We keep hearing from homeowners and tenants who want a light by the back door or garage and won't pay an electrician for it. I'd like us to make a solar security light: it hangs on a sunny outside wall, 2 to 2.5 m up, charges by day and comes on at night when somebody walks by. It should light the path in front and the ground on both sides, aimed up to 60 degrees out to each side. Owners aim it by hand after it's up, with no more than 15 N of push, from straight out to 60 degrees down. They also need to turn the panel at least 40 degrees towards the sun. It then has to stay put in 25 m/s gusts.

Numbers to work to: 700 lumens at full, and a steady 30% setting that lasts 8 hours on a full battery. Expect 50 callers a night, and it has to get through three dull days. It should notice people anywhere in a 90 degree fan. Keep it under 300 mm wide and 400 g. It needs IP44, and it'll see frost and full sun. People will grab it, so 50 N on any outer edge mustn't break it.

It arrives assembled, and one person on a ladder fixes it with ordinary 4 mm wall screws and a straight screwdriver. We'd sell 100,000 a year at about €25 in the shop, so I need it to leave the factory at around €7.

**Design reasoning**

## What a night and a grabbing hand ask for

- **Energy.** I allow 25 s of light per caller at about 4 W. Fifty callers use 50 × 4 W × 25 s = 1.4 Wh, so three dull nights need 4.2 Wh plus standby.
- **Hand load.** 50 N at the end of a light up to 300 mm wide twists its wall mount with up to 7.5 Nm.
- **Wind.** 25 m/s gives 375 Pa. On a 134 × 85 mm panel with a drag factor of 1.2 that is about 5 N.
- **Cost.** €7 rules out spare electronics, and rewards parts that serve twice.

## Three heads, one cell, one panel

| Question | Option | Result |
|---|---|---|
| Light to front and sides | One wide head | Aims one way only |
| | Two heads | Sides are lit, but the path has no light of its own |
| | **Centre head and two swinging heads** | Each area gets its own aim |
| Storage | Three AA NiMH cells side by side | 43.5 mm, plus a 20 mm control board, exceeds the 53 mm inside the rear box |
| | Two 18650 cells | 22.2 Wh, but the panel returns only about 3.3 Wh a day |
| | **One 18650, 3000 mAh** | 11.1 Wh, 48 g |
| Panel pivot | On the wall bracket | Keeps its aim when the head moves, but overhangs the wall screws |
| | **On the rear box** | Moves away from the screws with the head |

The centre face is 103 × 73 mm. Each side head is 78 mm long and tapers from 73 to 59 mm. In line they measure 267.4 mm.

A side head's face is symmetric about its long axis, so turning the head half round makes the other hand. One set of moulds then serves both sides.

The 1 W panel gives 0.18 A × 5 h × 3.7 V = 3.3 Wh on a sunny day, which covers a normal night.

## Light without a driver stage

The boards carry 60 + 2 × 48 = 156 LEDs at about 7 mA each (4 W / 3.7 V / 156), in parallel behind resistors. That saves a boost converter. White reflectors with 45 degree sides throw stray light forward. At these currents ordinary FR4 boards will do, without a metal core.

With LEDs of an ordinary grade I estimate 610 lm from a full cell. More current would bring more lumens, but would shorten the steady setting in proportion. So I order LEDs with at least 700 / 610 = 1.15 times the lumens per watt, to be measured in the lamp since 610 is an estimate. The hours come from the cell: 2000 mAh would last 7.4 Wh / 1.2 W = 6 h, and 3000 mAh lasts 11.1 Wh / 1.2 W = 9 h, if the light may fade as the cell empties.

## Seeing body heat through a clear front

Polycarbonate blocks body heat, so a polyethylene dome stands through the centre cover. Its 37 facets point up to 52 degrees off the axis. With inner and outer radii of 13 and 12.6 mm and an index of about 1.52, each focuses at about 12 mm, where the sensor sits.

## Joints that stay tight

A plain screw through plastic loses its grip. Between the arm fork's seats lie 15 mm of PC-ABS, with a stiffness of at least 2300 × 30 / 15 = 4600 N/mm under the washer. I allow 0.07 mm for frost and creep; that would cost 320 N, more than the whole clamp.

Each of the four pivots therefore has an M3 screw, a lock nut and two disc springs. These are set to 210 N, and larger ones at the head tilt, which carries the most, to 290 N. After the same 0.07 mm I estimate that 165 and 240 N remain. One cheek of each fork is slit free, so that little of the clamp goes into bending it; I allow 20 N.

- Panel: 2 faces × 0.3 × 190 N × 3.9 mm = 0.44 Nm.
- Head tilt: 2 × 0.3 × 270 N × 4.5 mm = 0.73 Nm.
- Side head: 0.3 × 210 N × 7.6 mm = 0.48 Nm, or 6 N at its outer end, 80 mm from the hinge.

The side hinges are hollow cups that meet rim to rim, so the leads pass through them unseen. The cups lie outside the seals and drain through slots.

## Hanging it from a ladder

The bracket has two keyholes for screws already in the wall, and two round holes 38.5 mm below. All four are needed: on the keyholes alone I estimate that the plate yields at about 22 N of upward push on the head. To reach the lower pair, the user turns the head well down and the panel fully back. Many would skip it, so the plate must reach down until that pair lies open below the head, and be ribbed or thickened, as these screws then hold it farther from the arm. Its length and ribs have still to be worked out. The model doesn't have this longer plate yet, and release waits for it.

The tilt pivot stands 49 mm off the wall. A side head folded back 70 degrees sweeps a radius of about 47 mm round it, so it just clears.

## Pieces and how 100,000 a year are made

| Pieces | Material | Process and what it asks |
|---|---|---|
| Bracket, rear box, housings, panel tray, surround | PC-ABS, UV-stabilised where the sun reaches | Injection moulding: mostly 2 mm walls, draft, cored bosses, slides for pivots |
| Reflectors | White ABS | Injection moulding: flared windows formed by shut-offs |
| Covers | Clear PC | Injection moulding in polished tools: energy director all round |
| Dome | HDPE | Injection moulding: thin wall, gate on a flat in the flange |
| Button cap, gasket, plugs, grommets | Silicone | Compression moulding: undercuts that strip off |
| Foam pads | EVA foam | Steel-rule die |
| LED and control boards | FR4 | Etched, machine-placed, reflowed, varnished against dew |

The covers are welded by ultrasound. Screwing them down would take three more gaskets and at least twelve screws. The same stroke melts four pips on each reflector, which hold reflector and LED board tight.

Bought parts are the solar laminate, cell with protection circuit, thermistor and leads, motion sensor and spacer, switch, O-ring, screws, nuts, washers and disc springs.

## Order of assembly

1. Bed the laminate in its tray on silicone, and pivot the panel onto the rear box.
2. Build each side head: plug, LED board, reflector, welded cover.
3. Feed its leads through the centre housing's knuckle, and fit the hinge screw.
4. Fit the centre plugs, LED board and reflector; weld the cover; bond in the surround with dome and O-ring.
5. Screw in the control board, then add end pad, cell and gasket. Solder the panel's leads while the box is still off.
6. Close the box with four screws and plugs, and join the bracket.

## Check against the brief

| Target | Verdict |
|---|---|
| 60 degrees out to each side | Met: 70 |
| Straight out to 60 degrees down | Met: 0 to 90 |
| Panel turns 40 degrees | Met: 59, or 47 with the head upright, where the panel's rear edge meets the upper wall screws |
| 15 N to aim | To be tested: 6 N at a side head's end, and (0.73 + 0.12 Nm of weight) / 65 mm = about 13 N to lift the head at its lower edge, as gusts call for a firm tilt joint |
| Holds in 25 m/s gusts | To be tested. The panel sees about 0.2 Nm, against 0.25 when aged at the worst fit. The head tilt carries weight and all the wind, close to 0.39 Nm. The other joints' discs would hold only that much here when aged, and the worst fit takes about a quarter. The larger discs hold 2 × 0.3 × 220 N × 4.5 mm = 0.59 Nm when aged, and about 0.44 at the worst fit. The 15 N limit allows little more |
| 700 lm | To be tested: 610 × 1.15 = about 700 estimated with the better LEDs, from a full cell and with nothing to spare |
| 8 h at 30% | Missed if 30% of 700 lm must hold steady: that takes 0.3 × 6.5 W / 4.2 V = 0.46 A, and 3 Ah / 0.46 A = about 6.5 h. If it may fade with the cell, 11.1 Wh / (0.3 × 4 W) = about 9 h with a new cell. The buyer has yet to say which; a steady light needs LEDs with a further 8 / 6.5 = 1.23 times the lumens per watt |
| 50 callers, three dull days | To be tested: 11.1 / 1.4 = nearly 8 nights before standby draw |
| 90 degree fan | To be tested: outer zones lie 104 degrees apart |
| Under 300 mm wide | Met: about 273 at the widest swing |
| Under 400 g | Met: about 345 g |
| IP44, frost and sun | To be tested. A lithium cell charged in frost or heat can catch fire, so the cell's protection circuit has a thermistor on the can, and cuts off charging below 0 and above 45 °C. Whether the remaining hours of sun still cover the nights is to be tested too |
| 50 N on an edge | To be tested. At a side head's end it twists the bracket's tongue with 6.7 Nm. At 9 mm thick the tongue would see about 28 MPa in shear, with little margin, so it is 11 mm thick, in a fork to match, and sees about 20 MPa. The hinge rims gape from about 22 N, until the springs lie flat. With the lower wall screws skipped, the plate would yield well short of 50 N, so the longer plate must come first |
| 4 mm screws, one person | Missed: the lower pair is hidden behind the head, and many would skip it. The driver's way there is narrow, and leans about a degree outward past the fork. The longer plate has to bring the pair into the open |
| €7 | Not costed: parts, moulding and labour must be priced before release. Served by shared side heads, resistors instead of a driver, welded covers and, so far, a soldered cell |

Still open: the owner can't easily change the soldered cell, which EU battery rules ask for from February 2027. Its leads need a plug and socket, not in the model yet. The bay suits protected cells of 68 to 70 mm, and the end pad doesn't reach a bare 65 mm one. The panel's short leads run outside.

design.py (build123d, millimetres) builds the pieces and their assembly, and ends with product, the parts list, where each made piece names the folder of its shop programs. Its other words: bodies: what moves as one, the first standing still; joins: how the copies of a body hold; joints: a tree, each at 0 in the pose drawn; holds_by: the pair that keeps a setting, or hand, or load; flexible: thin and springy; stops: copies that meet at the end of a range; cables: drawn only; order: each copy with the way it comes from, and how far; show: about six seconds of the product at work; stands: false if it is held, hung or bolted down; mounted: what a wall, door or bench holds; yearly: how many are made in a year; spec: the ratings, loads, sizes and flows of such a product. Part 1 of 2:

FILE: design.py
"""Three-head solar security light with a PIR sensor."""
from math import cos, radians, sin, tan

from build123d import *


WALL = 2
RIB, GUSSET = 1.2, 2.2
DRAFT = 1
SLOPE = tan(radians(DRAFT))
PLAY = 0.2
SQUEEZE = 0.25  # of silicone in its hole, a side

# Heads. x across, y up, z toward the light; z = 0 is the housing's back.
OVERALL = 267.4
CENTRE = (103, 73, 73)  # width, height at each end
SIDE = (78, 73, 59)
DEPTH = 10
CORNER, FRONT_EDGE, BACK_EDGE, HEAD_DRAFT = 8, 0.6, 1, 2.5
COVER_T = 1.5
LEDGE_Z = DEPTH - COVER_T
RIM, COVER_IN, LEDGE_IN, FLANGE_IN, BASIN_IN, FOOT_IN = 1.7, 2, 3.2, 4.2, 8, 11.5  # in from the outline
WELD_IN, WELD_H = 2.7, 0.35  # energy director under each cover
GATE_FLAT = 0.25  # a cover's gated edge stands back so far between its corners, so that the vestige clears the rim
REFLECTOR_T, REFLECTOR_TOP = 1.2, LEDGE_Z - 0.3  # it stays clear of the cover
PIP_H, PIP_IN, PIP_Y = 0.6, 7, 18  # pips on a reflector melt down under the cover, and hold it and the LED board tight
BOARD_Z, BOARD_T = 2.5, 1
REFLECTOR_Z = BOARD_Z + BOARD_T
BOARD_RIBS = (-26, -12, 12, 26)
PIN_D, PIN_IN = 2, 7
WINDOW = (4.2, 3.4)  # takes a 2835 LED
WINDOW_LAND, WINDOW_FLARE = 0.4, 40
LED_X, LED_Y, LED_Y_MIDDLE, LED_TOP_X = 7.8, 6.25, 5.85, 25.5
SIDE_LED_SPAN = (39.6, 32.8)  # first and last column

# Sensor
SENSOR_Y = 14.5
DOME_D, DOME_H = 22, 6.5
DOME_T, DOME_FLANGE, DOME_SKIRT = 0.8, 26, 1.9
DOME_FLAT = DOME_FLANGE / 2 - 0.5  # flat on the flange that takes the gate's vestige
RING_CORD, RING_SQUEEZE = 1.5, 0.3  # O-ring 22 x 1.5 round the dome's skirt
DOME_Z = LEDGE_Z + DOME_T
LENS_R, LENS_T = 13, 0.8  # a facet's inner radius and its thickness in the middle, for a focus of 12
LENS_RINGS = ((0, 1), (18, 6), (35, 12), (52, 18))  # facets: angle off the axis, and count
SURROUND_BASE = (39.5, 29.5, 34.5, -2.2)  # width at the top and bottom, y of the top and bottom
SURROUND_FACE = (34, 25, 30.6, 0.2)
SURROUND_T, SURROUND_HOLE, COLLAR_D = 2.2, 23.4, 28.8
COLLAR_KEY = 3
ISLAND = (38, 28.6, 32, -2.2)  # foot of the reflector's island
ISLAND_DRAFT = 20
CAN_D, CAN_FLANGE, CAN_H, CAN_Z, CAN_PINS = 8.2, 9.2, 4.5, 1, 5.08  # TO-5 can
CAN_TAB, CAN_TAB_ANGLE = 0.8, 135  # its index tab

# Knuckles of the side heads: two cups, rim to rim, that carry the wires
HINGE_X, HINGE_Z = 54, -10.5
SIDE_HINGE = OVERALL / 2 - HINGE_X - SIDE[0] / 2  # from the side head's middle
KNUCKLE_R, KNUCKLE_L, KNUCKLE_WALL = 8.5, 14, 1.8
LUG_REACH, LUG_Z = 13, -16
STOP_T, STOP_L, STOP_ANGLE = 3.5, 4.5, 70  # a side head swings so far back, clear of wall and panel
KNUCKLE_SEAT, HUB_R = 9.5, 5.3  # seats of washer and nut, from the rims
MOUTH_X, MOUTH_R, RAMP = 6.2, 1, 45  # where the leads enter a cup, over a ramp and under a round lip
DRAIN, DRAIN_ANGLE = (9.5, 3), 30
PAD_REACH, PAD_Y, PAD_PITCH, PAD_HOLE = 8.6, KNUCKLE_L / 2, 4.2, 0.85  # wire pads of the LED boards
POCKET, POCKET_STEP, PLUG_L, PLUG_LEAD = (5.4, 10.4, 1.2), 0.9, 4, 0.5  # wire pocket under those pads, and its plug
WIRE_D, WIRE_HOLE = 1.6, 1.3  # 24 AWG in silicone, and the holes that grip it
FEED_Y = 4.5  # pads that feed the centre board

# Pivots: an ISO 7045 M3 screw, two disc springs, an ISO 7089 M3 washer and an ISO 10511 M3 lock nut.
# The screw draws the discs flat and is backed off a fifth of a turn: 210 N, and a joint moves under 6 to 9 N at its outer edge.
# The head's tilt has larger discs, backed off a quarter of a turn: 290 N, and it moves under 13 N.
BOLT_HOLE, HEAD_HOLE = 3.2, 8.3  # the head's pocket guides the discs
NUT_POCKET, NUT_GRIP, CRUSH_R = 5.6, 5.3, 0.4  # across its flats, and inside its three crush ribs
WASHER_T = 0.5
DISC_OD, DISC_ID, DISC_T, DISC_FREE, DISC_FITTED = 8, 4.2, 0.4, 0.6, 0.45  # DIN 2093 A 8
SPRING_STACK = WASHER_T + 2 * DISC_FITTED
TILT_DISC, TILT_FITTED, TILT_HOLE = (10, 4.2, 0.5, 0.75), 0.56, 10.3  # the head's tilt: discs as above, and their pocket
TILT_STACK = WASHER_T + 2 * TILT_FITTED
SLIT, LEAD_IN = 1.2, 1.2  # each fork's left cheek is slit free, so that it closes under a light load

# Rear box
BOX_W, BOX_H, BOX_D, BOX_R, BOX_Y, BOX_DRAFT = 81, 57, 22, 7, -6, 2
BOX_RIB_Y, BOX_RIB_H = 4, 8
GASKET_T, GASKET_GAP = 2, 1.5  # free and squeezed
LIP_IN, LIP_H = WALL + 0.35, 3.2
BOX_SCREWS = [(x, BOX_Y + y) for x in (-32.5, 32.5) for y in (-20.5, 20.5)]
BOSS_D, BOSS_H, PILOT, TUBE_D, TUBE_BORE, TUBE_FLOOR, SCREW_HOLE = 5, 6.5, 1.7, 7.4, 4.8, 1.5, 2.4
SCREW_PLUG_D, TAIL_D, TAIL_L = 5.5, 3, 4.5
CELL_D, CELL_L, CELL_Y, CELL_Z = 18.4, 69, -12.5, -9.4  # protected 18650 cell
CRADLE_X, CRADLE_H, CELL_BAY = 20, 6, 72  # takes such cells up to 70 long
CELL_X = (CELL_BAY - CELL_L) / 2
FOAM, END_PAD, FOAM_R = (50, 12, 2), (9, 6, 4), 1
CONTROL, CONTROL_Y = (55, 20, 1.6), 9
CONTROL_SCREWS = [(-24, CONTROL_Y), (24, CONTROL_Y)]
CONTROL_PADS = {"panel": (-19, 16.8), "cell": (-20.5, 1.5), "lamps": (-12, 1.5)}  # middle of each pair
BUTTON_AT, BUTTON_HOLE = (16.5, 11), 8
SWITCH_H, SWITCH_PINS, SWITCH_TRAVEL, SWITCH_PLAY = 13, (6.5, 4.5), 0.25, 0.6  # 6 x 6 tactile switch
GROMMET_AT, GROMMET_HOLE, GROMMET_PITCH, GROMMET_NOSE = (-21, 11), 7, 2.6, 4.5  # beside the driver's way to the lower left wall screw
LEAD_LOOP = (6, 12.5, -14)  # the panel's leads turn here inside the box, so that it opens with them soldered

# Fork for the arm, and wall bracket (z = 0 on the wall)
ARM_Y, ARM_Z = 1.5, -42.5
FORK_W, FORK_R, FORK_SEAT = 20, 9.5, 7.5  # its seats of washer and nut
FLEX_R, FLEX_AT = 3, (-FORK_W / 2 - 1, ARM_Z + 7)  # groove across the left cheek
TONGUE_W, TONGUE_R, ARM_STEP, ARM_WALL = 11, 6.5, 3.5, 2.6
KEEL_L, KEEL_H = 30, 11.8
PLATE_W, PLATE_T, PLATE_RIB_X = 43, 3, 17
PLATE_FOOT, PLATE_TOP = -15, 36
PLATE_HOLE, PLATE_HOLE_X, PLATE_HOLE_Y = 4.5, 12, -9.5  # for 4 mm wall screws, the left hole
KEYHOLE_D, KEYHOLE_Y, KEYHOLE_L = 8.5, 29, 8  # pass such a screw's pan head
ARM_D, ARM_L, ARM_BLEND = 17, 49, 2
ARM_END = ARM_L - FORK_R - 0.5

# Solar panel (z = 0 on top of the tray) and its hinge on the rear box
EYE_Y, EYE_Z, EYE_R = 28, -18, 5.5
EYE_W, EYE_SEAT, EYE_NOSE, STEM_LEAN = 8, 6, 9, 25  # the stem leans back so far on the nose
TRAY_W, TRAY_L, TRAY_T, TRAY_CHAMFER = 134, 85, 4.5, 1.3
LAMINATE, LAMINATE_Z = (125, 76, 2), -2.5
BED = 0.5  # of silicone under the laminate's border; the tray's ribs stand so far above its floor
STRIPS, STRIP_PITCH, STRIP_W, STRIP_L, BUS_W, FINGERS = 10, 11.8, 9.2, 34, 4, 5
STEM_Y, STEM_Z, STEM_W, STEM_BACK = -22.4, -26.8, 17, 6.5
SLOT_Z, SLIT_Z = STEM_Z + EYE_R + 0.4, STEM_Z + 13
BELLY_TOP, BELLY_FOOT, BELLY_Z = (90, 64, -3), (44, 32, -14), -9  # width, length, y of the middle
TRAY_GROMMET_Y, TRAY_RIB, TRAY_RIB_X, TRAY_RIB_Y, SOLAR_PADS = -4, 1.4, 16, (-26.8, -11.2), 20

HEAD_TILT, SWING, ARM_TILT = 11, 19, 29

UP = (Align.CENTER, Align.CENTER, Align.MIN)
DOWN = (Align.CENTER, Align.CENTER, Align.MAX)


def outline(head, inset, z):
    """The face of a head, so far in from its edge, at height z."""
    width, inner, outer = head
    x, lean = width / 2 - inset, (inner - outer) / (2 * width) * inset
    a, b = inner / 2 - inset - lean, outer / 2 - inset + lean
    with BuildSketch(Plane.XY.offset(z)) as sketch:
        Polygon((-x, -a), (x, -b), (x, b), (-x, a), align=None)
        fillet(sketch.vertices(), max(CORNER - inset, 1.5))
    return sketch.sketch


def trapezoid(top, bottom, y_top, y_bottom, z, radius):
    with BuildSketch(Plane.XY.offset(z)) as sketch:
        Polygon((-bottom / 2, y_bottom), (bottom / 2, y_bottom), (top / 2, y_top), (-top / 2, y_top), align=None)
        fillet(sketch.vertices().sort_by(Axis.Y)[:2], radius)
    return sketch.sketch


def box_outline(inset):
    with BuildSketch() as sketch, Locations((0, BOX_Y)):
        RectangleRounded(BOX_W - 2 * inset, BOX_H - 2 * inset, BOX_R - inset)
    return sketch.sketch


def leds(head):
    if head == SIDE:  # six columns of seven and one of six
        first, last = SIDE_LED_SPAN
        columns = [(i, 7 if i < 6 else 6, first + (last - first) * i / 6) for i in range(7)]
        return [((i - 3) * LED_X, span * (j / (n - 1) - 0.5)) for i, n, span in columns for j in range(n)]
    half = [(LED_TOP_X if i == 3 and j > 5 else (i + 0.5) * LED_X, j * (LED_Y if n > 4 else LED_Y_MIDDLE) - 3.5 * LED_Y)
            for i, n in enumerate((4, 4, 6, 8, 8)) for j in range(n)]
    return [(side * x, y) for x, y in half for side in (-1, 1)]


def pins(head):
    return [(0, side * ((head[1] + head[2]) / 4 - PIN_IN)) for side in (-1, 1)]


def pads(head):
    """Wire pads of an LED board, in pairs: plus, minus."""
    pair = [(PAD_REACH - (SIDE_HINGE if head == SIDE else HINGE_X), PAD_Y + side * PAD_PITCH / 2) for side in (1, -1)]
    if head == SIDE:
        return [pair]
    return [[(side * PAD_PITCH / 2, FEED_Y) for side in (1, -1)], pair[::-1], [(-x, -y) for x, y in pair[::-1]]]


def control_pads(name):
    x, y = CONTROL_PADS[name]
    return [(x + side * PAD_PITCH / 2, y) for side in ((-1, 1) if name == "lamps" else (1, -1))]


def cover_gate(head):
    """Middle of the gated edge, x outward: a side cover's outer edge, and the centre cover's lower edge."""
    turn, size = (0, head[0]) if head == SIDE else (-90, head[1])
    return Rot(0, 0, turn) * Pos(size / 2 - COVER_IN - GATE_FLAT)


def head_pocket(d, depth):
    with BuildPart() as pocket:
        Cone(d / 2, d / 2 + depth * SLOPE, depth, align=UP)
    return pocket.part


def nut_pocket(depth):
    with BuildPart() as pocket:
        with BuildSketch():
            RegularPolygon(NUT_POCKET / 2, 6, major_radius=False)
        extrude(amount=depth, taper=-DRAFT / 2)
        with PolarLocations(NUT_GRIP / 2 + CRUSH_R, 3, 90):
            Cylinder(CRUSH_R, 2, align=UP, mode=Mode.SUBTRACT)
    return pocket.part


def seats(x):
    """Where the washer and the nut bear on a fork: the screw's head is on the right."""
    return Pos(x) * Rot(0, 90, 0), Pos(-x) * Rot(0, -90, 90)


def bolt_room(seat, slot, tip, hole=HEAD_HOLE):
    """Hole along x through a fork with its two pockets, and the flare of its slot at the cheeks' tips."""
    head, nut = seats(seat)
    with BuildPart() as room:
        Cylinder(BOLT_HOLE / 2, FORK_W, rotation=(0, 90, 0))
        add([head * head_pocket(hole, FORK_W / 2), nut * nut_pocket(FORK_W / 2)])
        with BuildSketch(Plane.XY.offset(LEAD_IN - tip)):
            Rectangle(slot, 2 * tip)
        extrude(amount=-LEAD_IN - PLAY, taper=-30)
    return room.part


def gusset(length, depth, tip=1):  # a rib behind z = 0 that falls along x from its depth to its tip
    with BuildPart() as rib:
        with BuildSketch():
            Polygon((-1, -GUSSET / 2), (length, 0.2 - GUSSET / 2), (length, GUSSET / 2 - 0.2), (-1, GUSSET / 2), align=None)
        extrude(amount=-depth, taper=DRAFT / 2)
        if tip < depth:
            split(bisect_by=Plane((0, 0, -depth), z_dir=(tip - depth, 0, length)))
    return rib.part


def cup():  # hollow of a knuckle about the y axis, with the mouth for the leads
    r = KNUCKLE_R - KNUCKLE_WALL
    foot, far = Vector(0, -r).rotate(Axis.Z, RAMP), MOUTH_X + 1.3
    with BuildPart() as room:
        with BuildSketch(Plane.XZ) as section:
            Circle(r)
            Polygon((0, 0), foot, (far, foot.Y + (far - foot.X) * tan(radians(RAMP))), (far, MOUTH_X), (MOUTH_X, MOUTH_X), (MOUTH_X, 0), align=None)
            fillet(section.vertices().sort_by_distance((MOUTH_X, r / 3, 0))[0], MOUTH_R)
        extrude(amount=WALL - KNUCKLE_L, taper=DRAFT)
    return room.part


def drain():  # slot in a knuckle's end, through which the screw's pocket, the cup and the wire pocket run dry
    with BuildPart() as slot:
        with BuildSketch(Plane.XZ.offset(-KNUCKLE_SEAT)), PolarLocations(DRAIN[0] / 2, 1, DRAIN_ANGLE):
            RectangleRounded(*DRAIN, 0.8)
        extrude(amount=-KNUCKLE_L, taper=-DRAFT)
    return slot.part


def knuckle(head, axis):
    """Lug and cup at a housing's left edge, and the room in them that the wires pass through."""
    edge, centre, step = -head[0] / 2, Pos(-axis, 0, HINGE_Z), KNUCKLE_SEAT - WALL
    with BuildPart() as lug:
        with BuildSketch(Plane.XZ):
            Polygon((edge + 0.15, LEDGE_Z), (edge - 0.7, 1), (edge - 3.5, HINGE_Z + KNUCKLE_R - 0.3), (edge - 0.2, LUG_Z),
                    (LUG_REACH - axis - 0.3, LUG_Z), (LUG_REACH - axis, 1), (edge + 1.5, 1), align=None)
            with Locations((-axis, HINGE_Z)):
                Circle(KNUCKLE_R)
        extrude(amount=-KNUCKLE_L)
    with BuildPart() as pocket:
        with BuildSketch(Plane.XY.offset(REFLECTOR_Z)), Locations((PAD_REACH - axis, PAD_Y)):
            RectangleRounded(*POCKET)
        extrude(amount=WALL - PLUG_L - REFLECTOR_Z, taper=DRAFT / 2)
        with BuildSketch(Plane.XY.offset(WALL - PLUG_L)), Locations((PAD_REACH - axis, PAD_Y)):
            RectangleRounded(POCKET[0] - PLAY, POCKET[1] - 2 * POCKET_STEP, POCKET[2])
        extrude(amount=LUG_Z, taper=DRAFT / 2)
        split(bisect_by=Plane(centre * Rot(0, -RAMP, 0)).offset(KNUCKLE_WALL - KNUCKLE_R + 0.3))
    with BuildPart() as room:
        add(centre * cup())
        with BuildSketch(Plane.XY.offset(HINGE_Z)), Locations((-axis, 0)):  # the hub stands back, so the rims bear
            Polygon((0, 0.3), (3.15, 0.3), (3.3, step), (HUB_R, step), (HUB_R + 0.1, KNUCKLE_L), (0, KNUCKLE_L), align=None)
        revolve(axis=Axis((-axis, 0, HINGE_Z), (0, 1, 0)), mode=Mode.SUBTRACT)
        with Locations(centre * Rot(-90, 0, 0)):
            Cone(BOLT_HOLE / 2 + 0.1, BOLT_HOLE / 2, KNUCKLE_L, align=UP)
        add([pocket.part, centre * drain()])
    return lug.part, room.part


def housing(head):
    """The tray that both kinds of head share."""
    with BuildPart() as tray:
        extrude(outline(head, 0, DEPTH), -DEPTH, taper=HEAD_DRAFT)
        fillet(tray.edges().group_by(Axis.Z)[0], BACK_EDGE)
        fillet(tray.edges().group_by(Axis.Z)[-1], FRONT_EDGE)
        extrude(outline(head, RIM, DEPTH), -COVER_T, taper=DRAFT, mode=Mode.SUBTRACT)
        extrude(outline(head, LEDGE_IN, LEDGE_Z), WALL - LEDGE_Z, taper=DRAFT, mode=Mode.SUBTRACT)
        fillet(tray.edges().filter_by_position(Axis.Z, WALL - 0.01, WALL + 0.01), 0.7)
        with Locations([(x, 0, WALL) for x in BOARD_RIBS]):
            Box(RIB, head[2] - 2 * PIN_IN, BOARD_Z - WALL, align=UP)
        with Locations([(x, y, WALL) for x, y in pins(head)]):
            Cylinder(PIN_D, BOARD_Z - WALL, align=UP)
            Cone(PIN_D / 2, PIN_D / 2 - 0.05, 3.5, align=UP)
    return tray.part


def make_centre_housing():
    lug, room = knuckle(CENTRE, HINGE_X)
    inner, outer = LUG_REACH - HINGE_X - 1.8, 2.6 - CENTRE[0] / 2
    near, far, fall = LUG_REACH - 0.3 - STOP_T, LUG_REACH - 0.3, tan(radians(90 - STOP_ANGLE))
    with BuildPart() as shoulder:  # stops a side head
        with BuildSketch(Plane.XZ), Locations((-HINGE_X, HINGE_Z)):
            Polygon((near, -near * fall), (far, -far * fall), (far, 1 - HINGE_Z), (near, 1 - HINGE_Z), align=None)
        extrude(amount=STOP_L, taper=DRAFT / 2)
    with BuildPart() as body:
        add(housing(CENTRE))
        with PolarLocations(0, 2):
            add([lug, shoulder.part])
            add([Pos(x, y) * Rot(0, 0, turn) * gusset(14, 7) for x, y, turn in ((inner, KNUCKLE_L, 90), (outer, KNUCKLE_L, 90), (inner, -STOP_L, -90))])
            add(room, mode=Mode.SUBTRACT)
            add(Pos(-HINGE_X, KNUCKLE_SEAT, HINGE_Z) * Rot(-90, 0, 0) * head_pocket(HEAD_HOLE, KNUCKLE_L - KNUCKLE_SEAT), mode=Mode.SUBTRACT)
        with BuildSketch():  # lip inside the rear box
            add(box_outline(LIP_IN))
            add(box_outline(LIP_IN + RIB), mode=Mode.SUBTRACT)
        extrude(amount=-LIP_H)
        with BuildSketch():  # cradle and end stops of the cell
            with Locations((-CRADLE_X, CELL_Y), (CRADLE_X, CELL_Y)):
                Rectangle(RIB + 0.1, CELL_D + 2)
            with Locations((0, CELL_Y)), GridLocations(CELL_BAY + RIB + 0.4, 0, 2, 1):
                Rectangle(RIB + 0.4, CELL_D / 2)
        extrude(amount=-CRADLE_H, taper=DRAFT / 2)
        with Locations((0, CELL_Y, CELL_Z)):
            Cylinder(CELL_D / 2, CELL_L, rotation=(0, 90, 0), mode=Mode.SUBTRACT)
        with Locations(BOX_SCREWS + CONTROL_SCREWS):
            Cone(BOSS_D / 2, BOSS_D / 2 + BOSS_H * SLOPE, BOSS_H, align=DOWN)
        with Locations([(x, y, -BOSS_H) for x, y in BOX_SCREWS + CONTROL_SCREWS]):
            Cone(PILOT / 2 + 0.04, PILOT / 2 - 0.04, BOSS_H + 0.6, align=UP, mode=Mode.SUBTRACT)
        with BuildSketch():  # openings for the sensor and the wires
            with Locations((0, SENSOR_Y)):
                Circle(CAN_FLANGE / 2 + 0.3)
                with PolarLocations(CAN_FLANGE / 2, 1, CAN_TAB_ANGLE):
                    RectangleRounded(4 * CAN_TAB, 2 * CAN_TAB, 0.4)
            with Locations((0, FEED_Y)):
                SlotCenterToCenter(PAD_PITCH, 4)
        extrude(amount=LIP_H, both=True, mode=Mode.SUBTRACT)
    return body.part


def make_side_housing():
    lug, room = knuckle(SIDE, SIDE_HINGE)
    with BuildPart() as body:
        add(housing(SIDE))
        add(lug)
        with BuildSketch(Plane.XZ), Locations((-SIDE_HINGE, HINGE_Z)):  # nose that meets the stop shoulder
            Polygon((0, 0), (0, -LUG_REACH + 0.5), (STOP_T - 1, -LUG_REACH + 0.5), (LUG_REACH - 2, LUG_Z - HINGE_Z + 0.5), align=None)
        extrude(amount=-STOP_L)
        with Locations((LUG_REACH - SIDE_HINGE, PAD_Y)), GridLocations(0, KNUCKLE_L - GUSSET - PLAY, 1, 2):
            add(gusset(36, 9))
        add(room, mode=Mode.SUBTRACT)
        add(Pos(-SIDE_HINGE, KNUCKLE_SEAT, HINGE_Z) * Rot(-90, 0, 0) * nut_pocket(KNUCKLE_L - KNUCKLE_SEAT), mode=Mode.SUBTRACT)
    return body.part

def reflector(head):
    floor, under = REFLECTOR_Z + REFLECTOR_T, REFLECTOR_TOP - REFLECTOR_T
    with BuildPart() as back:
        loft([outline(head, FOOT_IN - 0.5, REFLECTOR_Z), outline(head, BASIN_IN - 0.5, under)])
        if head == CENTRE:
            hollow = offset(trapezoid(*ISLAND, REFLECTOR_Z, 3), -0.9)
            extrude(hollow, under - REFLECTOR_Z, taper=ISLAND_DRAFT, mode=Mode.SUBTRACT)
    with BuildPart() as basin:
        loft([outline(head, FOOT_IN, floor), outline(head, BASIN_IN, REFLECTOR_TOP)])
        if head == CENTRE:
            extrude(trapezoid(*ISLAND, floor, 3), REFLECTOR_TOP - floor, taper=ISLAND_DRAFT, mode=Mode.SUBTRACT)
    with BuildPart() as window:
        Box(*WINDOW, WINDOW_LAND, align=UP)
        extrude(window.faces().sort_by(Axis.Z)[-1], REFLECTOR_T - WINDOW_LAND, taper=-WINDOW_FLARE)
    with BuildPart() as tray:
        extrude(outline(head, FLANGE_IN, under), REFLECTOR_T)
        add(back.part)
        with Locations([(x, y, REFLECTOR_Z) for x, y in pins(head)]):  # sockets for the housing's pins
            Cone(PIN_D + 0.05, PIN_D + 0.1, under - REFLECTOR_Z, align=UP)
            Cone(PIN_D / 2 + 0.1, PIN_D / 2 + 0.05, under - REFLECTOR_Z, align=UP, mode=Mode.SUBTRACT)
        with Locations((0, 0, REFLECTOR_TOP)), GridLocations(head[0] - 2 * PIP_IN, 2 * PIP_Y, 2, 2):
            Cone(PIP_H, 0.1, PIP_H, align=UP)
        add(basin.part, mode=Mode.SUBTRACT)
        with Locations([(x, y, REFLECTOR_Z) for x, y in leds(head)]):
            add(window.part, mode=Mode.SUBTRACT)
        if head == CENTRE:
            with Locations((0, SENSOR_Y, under)):
                Cylinder(DOME_D / 2 - 1.5, REFLECTOR_T, align=UP, mode=Mode.SUBTRACT)
    return tray.part


def make_centre_reflector():
    return reflector(CENTRE)


def make_side_reflector():
    return reflector(SIDE)


def led_board(head):
    with BuildPart() as board:
        with BuildSketch():
            add(outline(head, FLANGE_IN, 0))
            with Locations(pins(head)):
                Circle(PIN_D / 2 + 0.1, mode=Mode.SUBTRACT)
            with Locations([pad for pair in pads(head) for pad in pair]):
                Circle(PAD_HOLE / 2, mode=Mode.SUBTRACT)
            if head == CENTRE:
                with Locations((0, SENSOR_Y)):
                    Circle(CAN_FLANGE / 2 + 0.5, mode=Mode.SUBTRACT)
        extrude(amount=BOARD_T)
    return board.part

def make_centre_led_board():
    return led_board(CENTRE)


def make_side_led_board():
    return led_board(SIDE)


def pane(head):
    with BuildPart() as cover:
        loft([outline(head, WELD_IN - WELD_H, LEDGE_Z), outline(head, WELD_IN - 0.05, LEDGE_Z - WELD_H)])  # melts into the ledge
        loft([outline(head, WELD_IN + WELD_H, LEDGE_Z), outline(head, WELD_IN + 0.05, LEDGE_Z - WELD_H)], mode=Mode.SUBTRACT)
        extrude(outline(head, COVER_IN, LEDGE_Z), COVER_T, taper=2 * DRAFT)
        with BuildSketch(Plane.XY.offset(LEDGE_Z)), Locations(cover_gate(head)):
            Rectangle(COVER_IN, head[0], align=(Align.MIN, Align.CENTER))
        extrude(amount=COVER_T, taper=-2 * DRAFT, mode=Mode.SUBTRACT)
    return cover.part


def collar_outline(play, z):  # of the surround's collar and its key
    with BuildSketch(Plane.XY.offset(z)) as sketch, Locations((0, SENSOR_Y)):
        Circle(COLLAR_D / 2 + play)
        with Locations((0, COLLAR_D / 2)):
            RectangleRounded(COLLAR_KEY + 2 * play, COLLAR_KEY + 2 * play, 0.5)
    return sketch.sketch


def make_centre_cover():
    with BuildPart() as cover:
        add(pane(CENTRE))
        extrude(collar_outline(0.1, LEDGE_Z), COVER_T, mode=Mode.SUBTRACT)
    return cover.part


def make_side_cover():
    return pane(SIDE)


def make_sensor_surround():
    land, gland = 0.9, DOME_D / 2 + RING_CORD - RING_SQUEEZE
    with BuildPart() as surround:
        extrude(trapezoid(*SURROUND_BASE, DEPTH, 3), land)
        loft([trapezoid(*SURROUND_BASE, DEPTH + land, 3), trapezoid(*SURROUND_FACE, DEPTH + SURROUND_T, 1.5)])
        extrude(collar_outline(0, DEPTH), 0.1 - COVER_T)
        with Locations((0, SENSOR_Y, DEPTH)):
            Cylinder(SURROUND_HOLE / 2, SURROUND_T, align=UP, mode=Mode.SUBTRACT)
        with Locations((0, SENSOR_Y, DOME_Z)):  # seats of the flange and the O-ring, with its lead-in
            Cylinder(DOME_FLANGE / 2 + PLAY, DOME_T, align=DOWN, mode=Mode.SUBTRACT)
            Cylinder(gland, DOME_SKIRT, align=UP, mode=Mode.SUBTRACT)
            Cone(gland + 0.35, gland, 0.8, align=UP, mode=Mode.SUBTRACT)
    return surround.part


def make_dome():
    radius = (DOME_D ** 2 / 4 + DOME_H ** 2) / (2 * DOME_H)
    middle = Pos(0, 0, DOME_SKIRT + DOME_H - radius)
    with BuildPart() as room:
        with Locations(middle):
            Sphere(radius - LENS_T / 2)
        for angle, count in LENS_RINGS:  # the facets meet edge to edge, and each throws one zone on the sensor
            with Locations([middle * Rot(0, 0, 360 * (k + 0.5) / count) * Rot(0, angle, 0) * Pos(0, 0, radius - LENS_T + LENS_R) for k in range(count)]):
                Sphere(LENS_R, rotation=(0, -90, 0), mode=Mode.SUBTRACT)
        Cylinder(DOME_D / 2 - DOME_T, 2 * radius, mode=Mode.INTERSECT)
    with BuildPart() as dome:
        with BuildSketch(Plane.XZ):
            with Locations((0, DOME_SKIRT + DOME_H - radius)):
                Circle(radius)
            Rectangle(DOME_D / 2, radius, align=Align.MIN, mode=Mode.INTERSECT)
            Rectangle(DOME_FLANGE / 2, DOME_T, align=(Align.MIN, Align.MAX))
        revolve(axis=Axis.Z)
        add(room.part, mode=Mode.SUBTRACT)
        split(bisect_by=Plane.XZ.offset(DOME_FLAT), keep=Keep.BOTTOM)
    return dome.part


def fork():
    back, hood = -BOX_D, TONGUE_R + PLAY
    reach = back - ARM_Z
    with BuildPart() as body:
        with BuildSketch(Plane.YZ), Locations((ARM_Y, ARM_Z)):
            Circle(FORK_R)
            Polygon((-FORK_R, 0), (FORK_R, 0), (FORK_R + reach * SLOPE, reach), (-FORK_R - reach * SLOPE, reach), align=None)
        extrude(amount=FORK_W, both=True)
        with BuildSketch(Plane.XZ), Locations((0, back)):
            Trapezoid(FORK_W + 2 * (reach + FORK_R) * SLOPE, reach + FORK_R, 90 - DRAFT, rotation=180, align=(Align.CENTER, Align.MIN))
        extrude(amount=BOX_H, both=True, mode=Mode.INTERSECT)
        for z, y in ((back - KEEL_H + PLAY, hood - (reach - KEEL_H) * SLOPE / 2), (ARM_Z - ARM_STEP, 2 * FORK_R)):  # the arm's step stops on the hood's end
            with BuildSketch(Plane.XY.offset(z)), Locations((0, ARM_Y + y)):
                Rectangle(TONGUE_W - (z - ARM_Z - TONGUE_R) * SLOPE, 4 * FORK_R, align=(Align.CENTER, Align.MAX))
            extrude(amount=-reach - FORK_R, taper=-DRAFT / 2, mode=Mode.SUBTRACT)
        with BuildSketch(Plane.XY.offset(back - KEEL_H + PLAY)), Locations(((SLIT - TONGUE_W) / 2, ARM_Y + FORK_R)):
            Rectangle(SLIT, FORK_R)
        extrude(amount=-reach, taper=-DRAFT / 2, mode=Mode.SUBTRACT)
        with BuildSketch(Plane.XZ), Locations(FLEX_AT):
            Circle(FLEX_R)
        extrude(amount=BOX_H, both=True, mode=Mode.SUBTRACT)
        add(Pos(0, ARM_Y, ARM_Z) * bolt_room(FORK_SEAT, TONGUE_W, FORK_R, TILT_HOLE), mode=Mode.SUBTRACT)
        low = ARM_Y - FORK_R + GUSSET / 2 - 0.5
        add(Pos(0, low, back) * Rot(0, 0, -90) * gusset(KEEL_L + low - ARM_Y, KEEL_H, KEEL_H))  # the arm stops on this keel
        with Locations((0, low, back)), PolarLocations(0, 2):
            add(gusset(BOX_W / 2 - 4, KEEL_H - PLAY, 3))
    return body.part


def eye():  # for the panel, tied to the fork by a hollow spine; its nose stops the stem
    top, hood, back = BOX_Y + BOX_H / 2 - EYE_Y, ARM_Y + FORK_R - EYE_Y, -BOX_D - EYE_Z
    nose = [Vector(SLOT_Z - STEM_Z, -u).rotate(Axis.Z, -STEM_LEAN) for u in (EYE_R, EYE_NOSE)]
    with BuildPart() as body:
        with BuildSketch(Plane.YZ), Locations((EYE_Y, EYE_Z)):
            Polygon((top - WALL, -EYE_Z), (hood - 1, back), (hood - 1, back - KEEL_H), nose[1], nose[0], (nose[0].X + 0.1, 0), (0, EYE_R), (top + 1, -EYE_Z), align=None)
            Circle(EYE_R)
            Circle(BOLT_HOLE / 2, mode=Mode.SUBTRACT)
        extrude(amount=EYE_W / 2, both=True)
        with BuildSketch(Plane.XZ):
            Polygon(*[(side * (EYE_W / 2 - less), z) for side in (-1, 1) for less, z in ((0, 0), (0, -BOX_D - 1), (0.12, -BOX_D - KEEL_H))[::side]], align=None)
        extrude(amount=-BOX_H, mode=Mode.INTERSECT)
        for z, y, height, depth in ((-BOX_D, ARM_Y + FORK_R, -hood, -KEEL_H), (EYE_Z + EYE_R - 1, EYE_Y + top + 0.4, 2 * EYE_R, -EYE_Z)):
            with BuildSketch(Plane.XY.offset(z)), Locations((0, y)):
                Rectangle(EYE_W - 2 * GUSSET, height, align=(Align.CENTER, Align.MIN))
            extrude(amount=depth, taper=-DRAFT / 2, mode=Mode.SUBTRACT)
    return body.part


def make_rear_box():
    back = -BOX_D
    with BuildPart() as room:
        extrude(box_outline(WALL), back + WALL, taper=BOX_DRAFT)
        fillet(room.edges().group_by(Axis.Z)[0], 0.8)
        with BuildSketch(Plane.XY.offset(back + WALL)), Locations((0, ARM_Y)):  # hollow of the fork's root
            RectangleRounded(FORK_W - 2 * GUSSET - 1, 2 * (FORK_R - GUSSET), 1)
        extrude(amount=-KEEL_H + 0.6, taper=DRAFT)
        with BuildSketch(Plane.XY.offset(back + WALL + BOX_RIB_H)), Locations((0, BOX_RIB_Y)):  # rib across
            Rectangle(BOX_W, RIB + 0.4)
        extrude(amount=-BOX_RIB_H - KEEL_H, taper=-DRAFT / 2, mode=Mode.SUBTRACT)
    with BuildPart() as box:
        extrude(box_outline(0), back, taper=BOX_DRAFT)
        fillet(box.edges().group_by(Axis.Z)[0], 2.5)
        add([fork(), eye()])
        add(room.part, mode=Mode.SUBTRACT)
        split(bisect_by=Plane.XY.offset(-GASKET_GAP), keep=Keep.BOTTOM)
        tube = BOX_D - BOSS_H
        with Locations([(x, y, -BOSS_H) for x, y in BOX_SCREWS]):
            Cone(TUBE_D / 2 + tube * SLOPE / 2, TUBE_D / 2, tube - 1, align=DOWN)
            Cylinder(SCREW_HOLE / 2, TUBE_FLOOR, align=DOWN, mode=Mode.SUBTRACT)
            with Locations((0, 0, -TUBE_FLOOR)):
                Cone(TUBE_BORE / 2 + tube * SLOPE * 0.6, TUBE_BORE / 2, tube, align=DOWN, mode=Mode.SUBTRACT)
        for place, d in ((BUTTON_AT, BUTTON_HOLE), (GROMMET_AT, GROMMET_HOLE)):
            with Locations((*place, back)):
                Cylinder(d / 2, WALL, align=UP, mode=Mode.SUBTRACT)
    return box.part


def make_wall_bracket():
    length = ARM_L - ARM_STEP - PLATE_T
    root, neck = ARM_D / 2 + length * SLOPE * 0.6, ARM_END - 9
    height, middle = PLATE_TOP - PLATE_FOOT, (PLATE_TOP + PLATE_FOOT) / 2
    with BuildPart() as bracket:
        with BuildSketch(), Locations((0, middle)):
            RectangleRounded(PLATE_W, height, 2.5)
        extrude(amount=PLATE_T, taper=2 * DRAFT)
        fillet(bracket.edges().group_by(Axis.Z)[-1], 0.5)
        with Locations((0, 0, PLATE_T)):
            Cone(root, ARM_D / 2, length, align=UP)
        fillet(bracket.edges().filter_by(GeomType.CIRCLE).filter_by(lambda e: abs(e.radius - root) < 0.01), ARM_BLEND)
        with Locations((-PLATE_RIB_X, middle, PLATE_T), (PLATE_RIB_X, middle, PLATE_T)):
            Box(RIB, height - 1.4, 0.5, align=UP)
        with BuildSketch(), GridLocations(2 * PLATE_HOLE_X, 0, 2, 1):
            with Locations((0, PLATE_HOLE_Y)):
                Circle(PLATE_HOLE / 2)
            with Locations((0, KEYHOLE_Y - KEYHOLE_L)):
                Circle(KEYHOLE_D / 2)
            with Locations((0, KEYHOLE_Y - KEYHOLE_L / 2)):
                SlotCenterToCenter(KEYHOLE_L, PLATE_HOLE, 90)
        extrude(amount=PLATE_T, mode=Mode.SUBTRACT)
        with Locations((0, 0, ARM_END)), GridLocations(TONGUE_W + ARM_D, 0, 2, 1):  # flats and eye of the tongue
            Box(ARM_D, 2 * ARM_D, ARM_D, align=UP, mode=Mode.SUBTRACT)
        with BuildSketch(Plane.YZ), Locations((0, ARM_L)):
            Polygon((-TONGUE_R - 0.05, -ARM_STEP), (TONGUE_R + 0.05, -ARM_STEP), (TONGUE_R, 0), (-TONGUE_R, 0), align=None)
            Circle(TONGUE_R)
        extrude(amount=TONGUE_W / 2, both=True)
        with Locations((0, 0, ARM_L)):
            Cylinder(BOLT_HOLE / 2, TONGUE_W, rotation=(0, 90, 0), mode=Mode.SUBTRACT)
        Cone(root - ARM_WALL, ARM_D / 2 - ARM_WALL, neck, align=UP, mode=Mode.SUBTRACT)
        with BuildSketch(Plane.XY.offset(neck)):  # the bore narrows into the tongue
            SlotOverall(ARM_D - 2 * ARM_WALL - 0.2, ARM_D - 2 * ARM_WALL - 0.6, 90)
        with BuildSketch(Plane.XY.offset(ARM_END - 1)):
            SlotOverall(ARM_D - 2 * ARM_WALL - 1.5, TONGUE_W - 2 * ARM_WALL - 0.6, 90)
        loft(mode=Mode.SUBTRACT)
        extrude(bracket.faces().filter_by(Plane.XY).filter_by_position(Axis.Z, ARM_END - 1.1, ARM_END - 0.9), -5, taper=DRAFT, mode=Mode.SUBTRACT)
    return bracket.part


def belly(top, foot, shrink):
    with BuildPart() as body:
        for (width, length, y), z, less in ((BELLY_TOP, top, 0), (BELLY_FOOT, foot, shrink)):
            with BuildSketch(Plane.XY.offset(z)), Locations((0, y)):
                Rectangle(width - less, length - less)
        loft()
    return body.part


def stem(inset, foot):
    """The panel's stem from the belly down to foot, so far inside its skin."""
    with BuildPart() as body:
        for z in (BELLY_Z + WALL, foot):
            rise = z - STEM_Z
            front, back = STEM_Y - EYE_R - rise * SLOPE, STEM_Y + EYE_R + STEM_BACK * rise / (BELLY_Z - STEM_Z)
            with BuildSketch(Plane.XY.offset(z)), Locations((0, (front + back) / 2)):
                Rectangle(STEM_W + 2 * (rise * SLOPE - inset), back - front - 2 * inset)
        loft()
    return body.part


def make_panel_tray():
    with BuildPart() as tray:
        with BuildSketch():
            RectangleRounded(TRAY_W, TRAY_L, 2)
        extrude(amount=-TRAY_T, taper=2 * DRAFT)
        chamfer(tray.edges().group_by(Axis.Z)[-1], TRAY_CHAMFER)
        add(belly(-TRAY_T, BELLY_Z, 0))
        add(stem(0, STEM_Z))
        with BuildSketch(Plane.XY.offset(STEM_Z)), Locations((0, STEM_Y)):
            Rectangle(STEM_W, EYE_R, align=(Align.CENTER, Align.MIN))
        revolve(axis=Axis((0, STEM_Y, STEM_Z), (-1, 0, 0)), revolution_arc=180)
        with BuildSketch(Plane.XY.offset(SLOT_Z)), Locations((0, STEM_Y)):
            Rectangle(EYE_W, 4 * EYE_R)
        extrude(amount=-3 * EYE_R, taper=-DRAFT / 2, mode=Mode.SUBTRACT)
        with BuildSketch(Plane.XY.offset(SLIT_Z)), Locations(((SLIT - EYE_W) / 2 + 0.07, STEM_Y)):
            Rectangle(SLIT, 5 * EYE_R)
        extrude(amount=STEM_Z - SLIT_Z, taper=-DRAFT / 2, mode=Mode.SUBTRACT)
        add(Pos(0, STEM_Y, STEM_Z) * bolt_room(EYE_SEAT, EYE_W, EYE_R), mode=Mode.SUBTRACT)
        Box(LAMINATE[0] + 0.8, LAMINATE[1] + 0.8, -LAMINATE_Z, align=DOWN, mode=Mode.SUBTRACT)
        with BuildPart(mode=Mode.SUBTRACT):
            with Locations((0, 0, LAMINATE_Z)):
                Box(LAMINATE[0] + 0.8, LAMINATE[1] + 0.8, BED, align=DOWN)
            add(belly(LAMINATE_Z, BELLY_Z + WALL, 0.5))
            add(stem(WALL, SLOT_Z + WALL))
            with BuildSketch(Plane.XY.offset(SLIT_Z + WALL)), Locations((SLIT + WALL - EYE_W / 2, STEM_Y)):  # the wall round the slit
                Rectangle(STEM_W, 5 * EYE_R, align=(Align.MAX, Align.CENTER))
            extrude(amount=STEM_Z - SLIT_Z, taper=-DRAFT, mode=Mode.SUBTRACT)
            with BuildSketch(Plane.XY.offset(LAMINATE_Z)), Locations((0, BELLY_TOP[2])), GridLocations(2 * TRAY_RIB_X, 0, 2, 1):
                Rectangle(TRAY_RIB, BELLY_TOP[1])  # ribs under the laminate
            extrude(amount=BELLY_Z, taper=-DRAFT / 2, mode=Mode.SUBTRACT)
            with BuildSketch(Plane.XY.offset(LAMINATE_Z)), Locations([(0, y) for y in TRAY_RIB_Y]):
                Rectangle(BELLY_TOP[0], TRAY_RIB)
            extrude(amount=BELLY_Z + WALL - LAMINATE_Z, taper=-DRAFT / 2, mode=Mode.SUBTRACT)
        with Locations((0, TRAY_GROMMET_Y, BELLY_Z)):
            Cylinder(GROMMET_HOLE / 2, WALL, align=UP, mode=Mode.SUBTRACT)
    return tray.part


def make_control_board():  # its parts face the back, so its x runs against the head's
    with BuildPart() as board:
        with BuildSketch():
            with Locations((0, CONTROL_Y)):
                RectangleRounded(*CONTROL[:2], 1)
            with Locations(CONTROL_SCREWS):
                Circle(SCREW_HOLE / 2, mode=Mode.SUBTRACT)
            with Locations((-BUTTON_AT[0], BUTTON_AT[1])), GridLocations(*SWITCH_PINS, 2, 2):
                Circle(1.1 / 2, mode=Mode.SUBTRACT)
            with Locations((0, SENSOR_Y)), PolarLocations(CAN_PINS / 2, 3, 180, 270):
                Circle(0.7 / 2, mode=Mode.SUBTRACT)
            with Locations([(-x, y) for name in CONTROL_PADS for x, y in control_pads(name)]):
                Circle(PAD_HOLE / 2, mode=Mode.SUBTRACT)
        extrude(amount=CONTROL[2])
    return board.part


def collar(hole, tip, nose):
    """Outline of the nose, barb, neck and flange that seal in a hole of that radius."""
    lip, neck, barb = SQUEEZE - WALL, hole + SQUEEZE, hole + 0.6
    return (tip, -WALL - nose), (barb, -WALL - 0.4), (barb, lip), (neck, lip), (neck, 0), (hole + 1.5, 0), (hole + 1.5, 0.7)


def make_button_cap():  # buttons into its hole like a grommet, z = 0 on the box's outside
    hole, pip = BUTTON_HOLE / 2, BOSS_H + CONTROL[2] + SWITCH_H + SWITCH_PLAY - BOX_D
    with BuildPart() as cap:
        with BuildSketch(Plane.XZ):
            Polygon((0, pip), (1.5, pip), (1.5, 0.8), (hole - 1, 0.6), (hole - 1, -2 * WALL), *collar(hole, hole - 0.4, WALL), (hole - 0.5, 1.3), (2, 1.5), (1.6, 2.3), (0, 2.4), align=None)
        revolve(axis=Axis.Z)
    return cap.part


def make_grommet():  # drawn through its hole by the nose, from inside; it seals round each of the panel's leads and grips it
    hole = GROMMET_HOLE / 2
    with BuildPart() as grommet:
        with BuildSketch(Plane.XZ):
            Polygon((0, -WALL - GROMMET_NOSE), *collar(hole, hole - 0.8, GROMMET_NOSE), (hole - 0.5, 1.3), (0, 1.3), align=None)
        revolve(axis=Axis.Z)
        with GridLocations(GROMMET_PITCH, 0, 2, 1):
            Cylinder(WIRE_HOLE / 2, 4 * GROMMET_NOSE, mode=Mode.SUBTRACT)
    return grommet.part


def make_screw_plug():  # seals a screw's tube with its ring, and is pulled by the bead on its tail
    ring, stem, tail = SCREW_PLUG_D / 2, TUBE_BORE / 2 - PLAY, TAIL_D / 2
    with BuildPart() as plug:
        with BuildSketch(Plane.XZ):
            Polygon((0, -PLUG_L), (stem, -PLUG_L), (ring, -2.6), (ring, -1), (stem, 0), (tail, 0), (tail, TAIL_L), (0, TAIL_L), align=None)
            with Locations((tail - 0.4, TAIL_L - 1)):
                Circle(0.8)
        revolve(axis=Axis.Z)
    return plug.part


def make_gasket():  # between the centre housing and the rear box
    with BuildPart() as gasket:
        with BuildSketch():
            add(box_outline(LIP_IN - GASKET_T))
            add(box_outline(LIP_IN), mode=Mode.SUBTRACT)
        extrude(amount=GASKET_T / 2, both=True)
        fillet(gasket.edges().filter_by(Axis.Z, reverse=True), 0.4 * GASKET_T)
    return gasket.part


def make_wire_plug():  # seals a lug's pocket and grips both leads, shut in between a step and the LED board
    with BuildPart() as plug:
        with BuildSketch():
            RectangleRounded(POCKET[0] + 2 * SQUEEZE, POCKET[1] + 2 * SQUEEZE, POCKET[2] + SQUEEZE)
            with GridLocations(0, PAD_PITCH, 1, 2):
                Circle(WIRE_HOLE / 2, mode=Mode.SUBTRACT)
        extrude(amount=-PLUG_L)
        chamfer(plug.faces().sort_by(Axis.Z)[0].outer_wire().edges(), PLUG_LEAD)
    return plug.part


def foam(length, width, thickness):
    with BuildPart() as pad:
        with BuildSketch():
            RectangleRounded(length, width, FOAM_R)
        extrude(amount=thickness)
    return pad.part


def make_foam_pad():  # presses the cell into its cradle
    return foam(*FOAM)


def make_end_pad():  # presses the cell against its far stop
    return foam(*END_PAD)

# Bought parts


def strips(fingers=False):
    """The silicon strips of the laminate, or the collector lines on them."""
    with BuildPart() as layer:
        with BuildSketch(Plane.XY.offset(LAMINATE[2])), GridLocations(STRIP_PITCH, STRIP_L + BUS_W, STRIPS, 2):
            if not fingers:
                Rectangle(STRIP_W, STRIP_L)
            with GridLocations(STRIP_W / FINGERS, 0, FINGERS, 1):
                Rectangle(0.4, STRIP_L - 1, mode=Mode.ADD if fingers else Mode.SUBTRACT)
        extrude(amount=-0.3)
    return layer.part


def make_solar_laminate():
    with BuildPart() as laminate:
        Box(*LAMINATE, align=UP)
        with Locations((0, 0, LAMINATE[2])), GridLocations(STRIP_PITCH, STRIP_L + BUS_W, STRIPS, 2):
            Box(STRIP_W, STRIP_L, 0.3, align=DOWN, mode=Mode.SUBTRACT)
        with Locations((0, TRAY_GROMMET_Y)), GridLocations(SOLAR_PADS, 0, 2, 1):
            Cylinder(2.5, 0.1, align=UP, mode=Mode.SUBTRACT)
    return laminate.part


def make_solar_cells():
    return strips()


def make_solar_conductors():
    with BuildPart() as conductors:
        add(strips(fingers=True))
        with Locations((0, TRAY_GROMMET_Y)), GridLocations(SOLAR_PADS, 0, 2, 1):
            Cylinder(2.5, 0.1, align=UP)
    return conductors.part


def make_cell():
    with BuildPart() as cell:
        Cylinder(CELL_D / 2, CELL_L)
        chamfer(cell.edges().filter_by(GeomType.CIRCLE), 0.4)
    return cell.part


def make_pir_sensor():
    with BuildPart() as sensor:
        Cylinder(CAN_FLANGE / 2, 0.4, align=UP)
        with PolarLocations(CAN_FLANGE / 2, 1, CAN_TAB_ANGLE):
            Box(2 * CAN_TAB, CAN_TAB, 0.4, align=UP)
        Cylinder(CAN_D / 2, CAN_H, align=UP)
        with Locations((0, 0, CAN_H)):
            Box(4, 3, 0.2, align=DOWN, mode=Mode.SUBTRACT)  # filter window
        with PolarLocations(CAN_PINS / 2, 3, 180, 270):
            Cylinder(0.25, CAN_Z + BOSS_H + CONTROL[2] + 1, align=DOWN)
    return sensor.part


def make_sensor_spacer():  # holds the can square, at the dome's focus
    with BuildPart() as spacer:
        Cylinder(CAN_FLANGE / 2, CAN_Z + BOSS_H, align=DOWN)
        with PolarLocations(CAN_PINS / 2, 4):
            Cylinder(0.35, CAN_Z + BOSS_H, align=DOWN, mode=Mode.SUBTRACT)
    return spacer.part


def make_switch_body():
    with BuildPart() as body:
        Box(6, 6, 3.5, align=UP)
        with Locations((0, 0, 3.5)):
            Cylinder(1.85, 1.05, align=DOWN, mode=Mode.SUBTRACT)
        with Locations((0, 0, 1.3)), GridLocations(*SWITCH_PINS, 2, 2):
            Box(0.5, 0.7, 4.8, align=DOWN)
    return body.part


def make_switch_button():
    with BuildPart() as button:
        with Locations((0, 0, SWITCH_H)):
            Cylinder(1.75, SWITCH_H - 2.7, align=DOWN)
    return button.part

def pan_screw(d, length, head_d, head_h, point):
    with BuildPart() as screw:
        with BuildSketch(Plane.XZ):
            with BuildLine():
                Polyline((head_d / 2, 0.45 * head_h), (head_d / 2, 0), (d / 2, 0), (d / 2, point - length), (max(d / 2 - point, 0.2), -length), (0, -length), (0, head_h), (0.28 * head_d, head_h))
                RadiusArc((0.28 * head_d, head_h), (head_d / 2, 0.45 * head_h), 0.4 * head_d)
            make_face()
        revolve(axis=Axis.Z)
        with BuildSketch(Plane.XY.offset(head_h)):  # cross recess
            Rectangle(0.52 * head_d, 0.22 * d)
            Rectangle(0.22 * d, 0.52 * head_d)
        extrude(amount=-0.6 * head_h, mode=Mode.SUBTRACT)
    return screw.part


def make_pivot_screw(length):
    return pan_screw(3, length, 5.6, 2.4, 0.36)


def make_tapping_screw():
    return pan_screw(2.2, 8, 4.2, 1.83, 1.76)


def make_washer():
    with BuildPart() as washer:
        Cylinder(3.5, WASHER_T, align=UP)
        Cylinder(1.6, WASHER_T, align=UP, mode=Mode.SUBTRACT)
    return washer.part


def make_disc_spring(od=DISC_OD, bore=DISC_ID, t=DISC_T, free=DISC_FREE):  # unloaded, so it reaches into what it presses
    with BuildPart() as disc:
        with BuildSketch(Plane.XZ):
            Polygon((od / 2, 0), (od / 2, t), (bore / 2, free), (bore / 2, free - t), align=None)
        revolve(axis=Axis.Z)
    return disc.part


def make_o_ring():
    with BuildPart() as ring:
        Torus((DOME_D + RING_CORD) / 2, RING_CORD / 2)
    return ring.part


def make_lock_nut():
    with BuildPart() as nut:
        with BuildSketch():
            RegularPolygon(5.5 / 2, 6, major_radius=False)
        extrude(amount=2.4)
        with Locations((0, 0, 2.4)):
            Cone(2.6, 2.2, 1.6, align=UP)
        Cylinder(1.5, 4, align=UP, mode=Mode.SUBTRACT)
    return nut.part


# Where the groups stand
HEAD = Pos(0, 0, CENTRE[1] / 2 * cos(radians(HEAD_TILT)) + DEPTH * sin(radians(HEAD_TILT))) * Rot(90 + HEAD_TILT, 0, 0)
HINGES = [HEAD * Rot(0, 0, turn) * Pos(HINGE_X, 0, HINGE_Z) for turn in (0, 180)]  # right, left
SIDES = [hinge * Rot(0, SWING, 0) * Pos(SIDE_HINGE, 0, -HINGE_Z) for hinge in HINGES]
ARM_PIVOT = HEAD * Pos(0, ARM_Y, ARM_Z)
BRACKET = ARM_PIVOT * Rot(-ARM_TILT, 0, 0) * Pos(0, 0, -ARM_L)
PANEL_PIVOT = HEAD * Pos(0, EYE_Y, EYE_Z) * Rot(-90 - HEAD_TILT, 0, 0)
PANEL = PANEL_PIVOT * Pos(0, -STEM_Y, -STEM_Z)
FLIP = Rot(0, 180, 0)
SWITCH = HEAD * Pos(*BUTTON_AT, -BOSS_H - CONTROL[2]) * FLIP
PIVOTS = [*[(hinge * Pos(0, -KNUCKLE_SEAT) * Rot(90, 0, 0), side * Pos(-SIDE_HINGE, KNUCKLE_SEAT, HINGE_Z) * Rot(-90, 0, 0)) for hinge, side in zip(HINGES, SIDES)],
          *[[pivot * seat for seat in seats(x)] for pivot, x in ((ARM_PIVOT, FORK_SEAT), (PANEL_PIVOT, EYE_SEAT))]]  # seats of washer and nut: right, left, arm, panel
SCREWS = [seat * Pos(0, 0, stack) for (seat, _), stack in zip(PIVOTS, (SPRING_STACK, SPRING_STACK, TILT_STACK, SPRING_STACK))]

if __name__ == "__main__":
    side_housing, side_board, side_reflector, side_cover = make_side_housing(), make_side_led_board(), make_side_reflector(), make_side_cover()
    nut, hinge_screw, tapping_screw, grommet = make_lock_nut(), make_pivot_screw(25), make_tapping_screw(), make_grommet()
    plug, screw_plug, washer, disc, tilt_disc = make_wire_plug(), make_screw_plug(), make_washer(), make_disc_spring(), make_disc_spring(*TILT_DISC)
    assembly = Compound(children=[
        BRACKET * make_wall_bracket(),  # Wall bracket-1
        HEAD * make_rear_box(),  # Rear box-1
        HEAD * make_centre_housing(),  # Centre housing-1
        HEAD * Pos(0, 0, BOARD_Z) * make_centre_led_board(),  # Centre LED board-1
        HEAD * make_centre_reflector(),  # Centre reflector-1
        HEAD * make_centre_cover(),  # Centre cover-1
        HEAD * make_sensor_surround(),  # Sensor surround-1
        HEAD * Pos(0, SENSOR_Y, DOME_Z) * make_dome(),  # Fresnel dome-1
        HEAD * Pos(0, SENSOR_Y, DOME_Z + DOME_SKIRT - RING_CORD / 2) * make_o_ring(),  # Dome ring-1
        HEAD * Pos(0, 0, -GASKET_GAP / 2) * make_gasket(),  # Gasket-1
        HEAD * Pos(0, 0, -BOSS_H) * FLIP * make_control_board(),  # Control board-1
        HEAD * Pos(0, SENSOR_Y, CAN_Z) * make_pir_sensor(),  # PIR sensor-1
        HEAD * Pos(0, SENSOR_Y, CAN_Z) * make_sensor_spacer(),  # Sensor spacer-1
        SWITCH * make_switch_body(),  # Switch body-1
        SWITCH * make_switch_button(),  # Switch button-1
        HEAD * Pos(*BUTTON_AT, -BOX_D) * FLIP * make_button_cap(),  # Button cap-1
        HEAD * Pos(CELL_X, CELL_Y, CELL_Z) * Rot(0, 90, 0) * make_cell(),  # Cell-1
        HEAD * Pos(0, CELL_Y, WALL - BOX_D) * make_foam_pad(),  # Foam pad-1
        HEAD * Pos(-CELL_BAY / 2, CELL_Y, -CRADLE_H / 2) * Rot(0, 90, 90) * make_end_pad(),  # End pad-1
        *[HEAD * Pos(x, y, -BOSS_H - TUBE_FLOOR) * FLIP * tapping_screw for x, y in BOX_SCREWS],  # Tapping screw
        *[HEAD * Pos(x, y, -BOSS_H - CONTROL[2]) * FLIP * tapping_screw for x, y in CONTROL_SCREWS],  # Tapping screw
        *[HEAD * Pos(x, y, -BOX_D) * FLIP * screw_plug for x, y in BOX_SCREWS],  # Screw plug
        *[side * side_housing for side in SIDES],  # Side housing
        *[side * Pos(0, 0, BOARD_Z) * side_board for side in SIDES],  # Side LED board
        *[side * side_reflector for side in SIDES],  # Side reflector
        *[side * side_cover for side in SIDES],  # Side cover
        *[side * Pos(PAD_REACH - SIDE_HINGE, PAD_Y, WALL) * plug for side in SIDES],  # Wire plug
        *[hinge * Pos(-PAD_REACH, -PAD_Y, WALL - HINGE_Z) * plug for hinge in HINGES],  # Wire plug
        *[seat * washer for seat, _ in PIVOTS],  # Washer
        *[seat * Pos(0, 0, WASHER_T + DISC_FITTED) * turn * disc for seat, _ in (*PIVOTS[:2], PIVOTS[3]) for turn in (FLIP, Rot())],  # Disc spring
        *[PIVOTS[2][0] * Pos(0, 0, WASHER_T + TILT_FITTED) * turn * tilt_disc for turn in (FLIP, Rot())],  # Tilt spring
        *[seat * nut for _, seat in PIVOTS],  # Lock nut
        *[place * hinge_screw for place in SCREWS[:2]],  # Hinge screw
        SCREWS[2] * make_pivot_screw(25),  # Arm screw-1
        SCREWS[3] * make_pivot_screw(18),  # Panel screw-1
        PANEL * make_panel_tray(),  # Panel tray-1
        PANEL * Pos(0, 0, LAMINATE_Z) * make_solar_laminate(),  # Solar laminate-1
        PANEL * Pos(0, 0, LAMINATE_Z) * make_solar_cells(),  # Solar cells-1
        PANEL * Pos(0, 0, LAMINATE_Z) * make_solar_conductors(),  # Solar conductors-1
        HEAD * Pos(*GROMMET_AT, WALL - BOX_D) * grommet,  # Grommet-1
        PANEL * Pos(0, TRAY_GROMMET_Y, BELLY_Z + WALL) * grommet,  # Grommet-2
    ])


def at(frame, *point):
    return list((frame * Pos(*point)).position)


def way(frame, *direction):
    return list((frame * Pos(*direction)).position - frame.position)
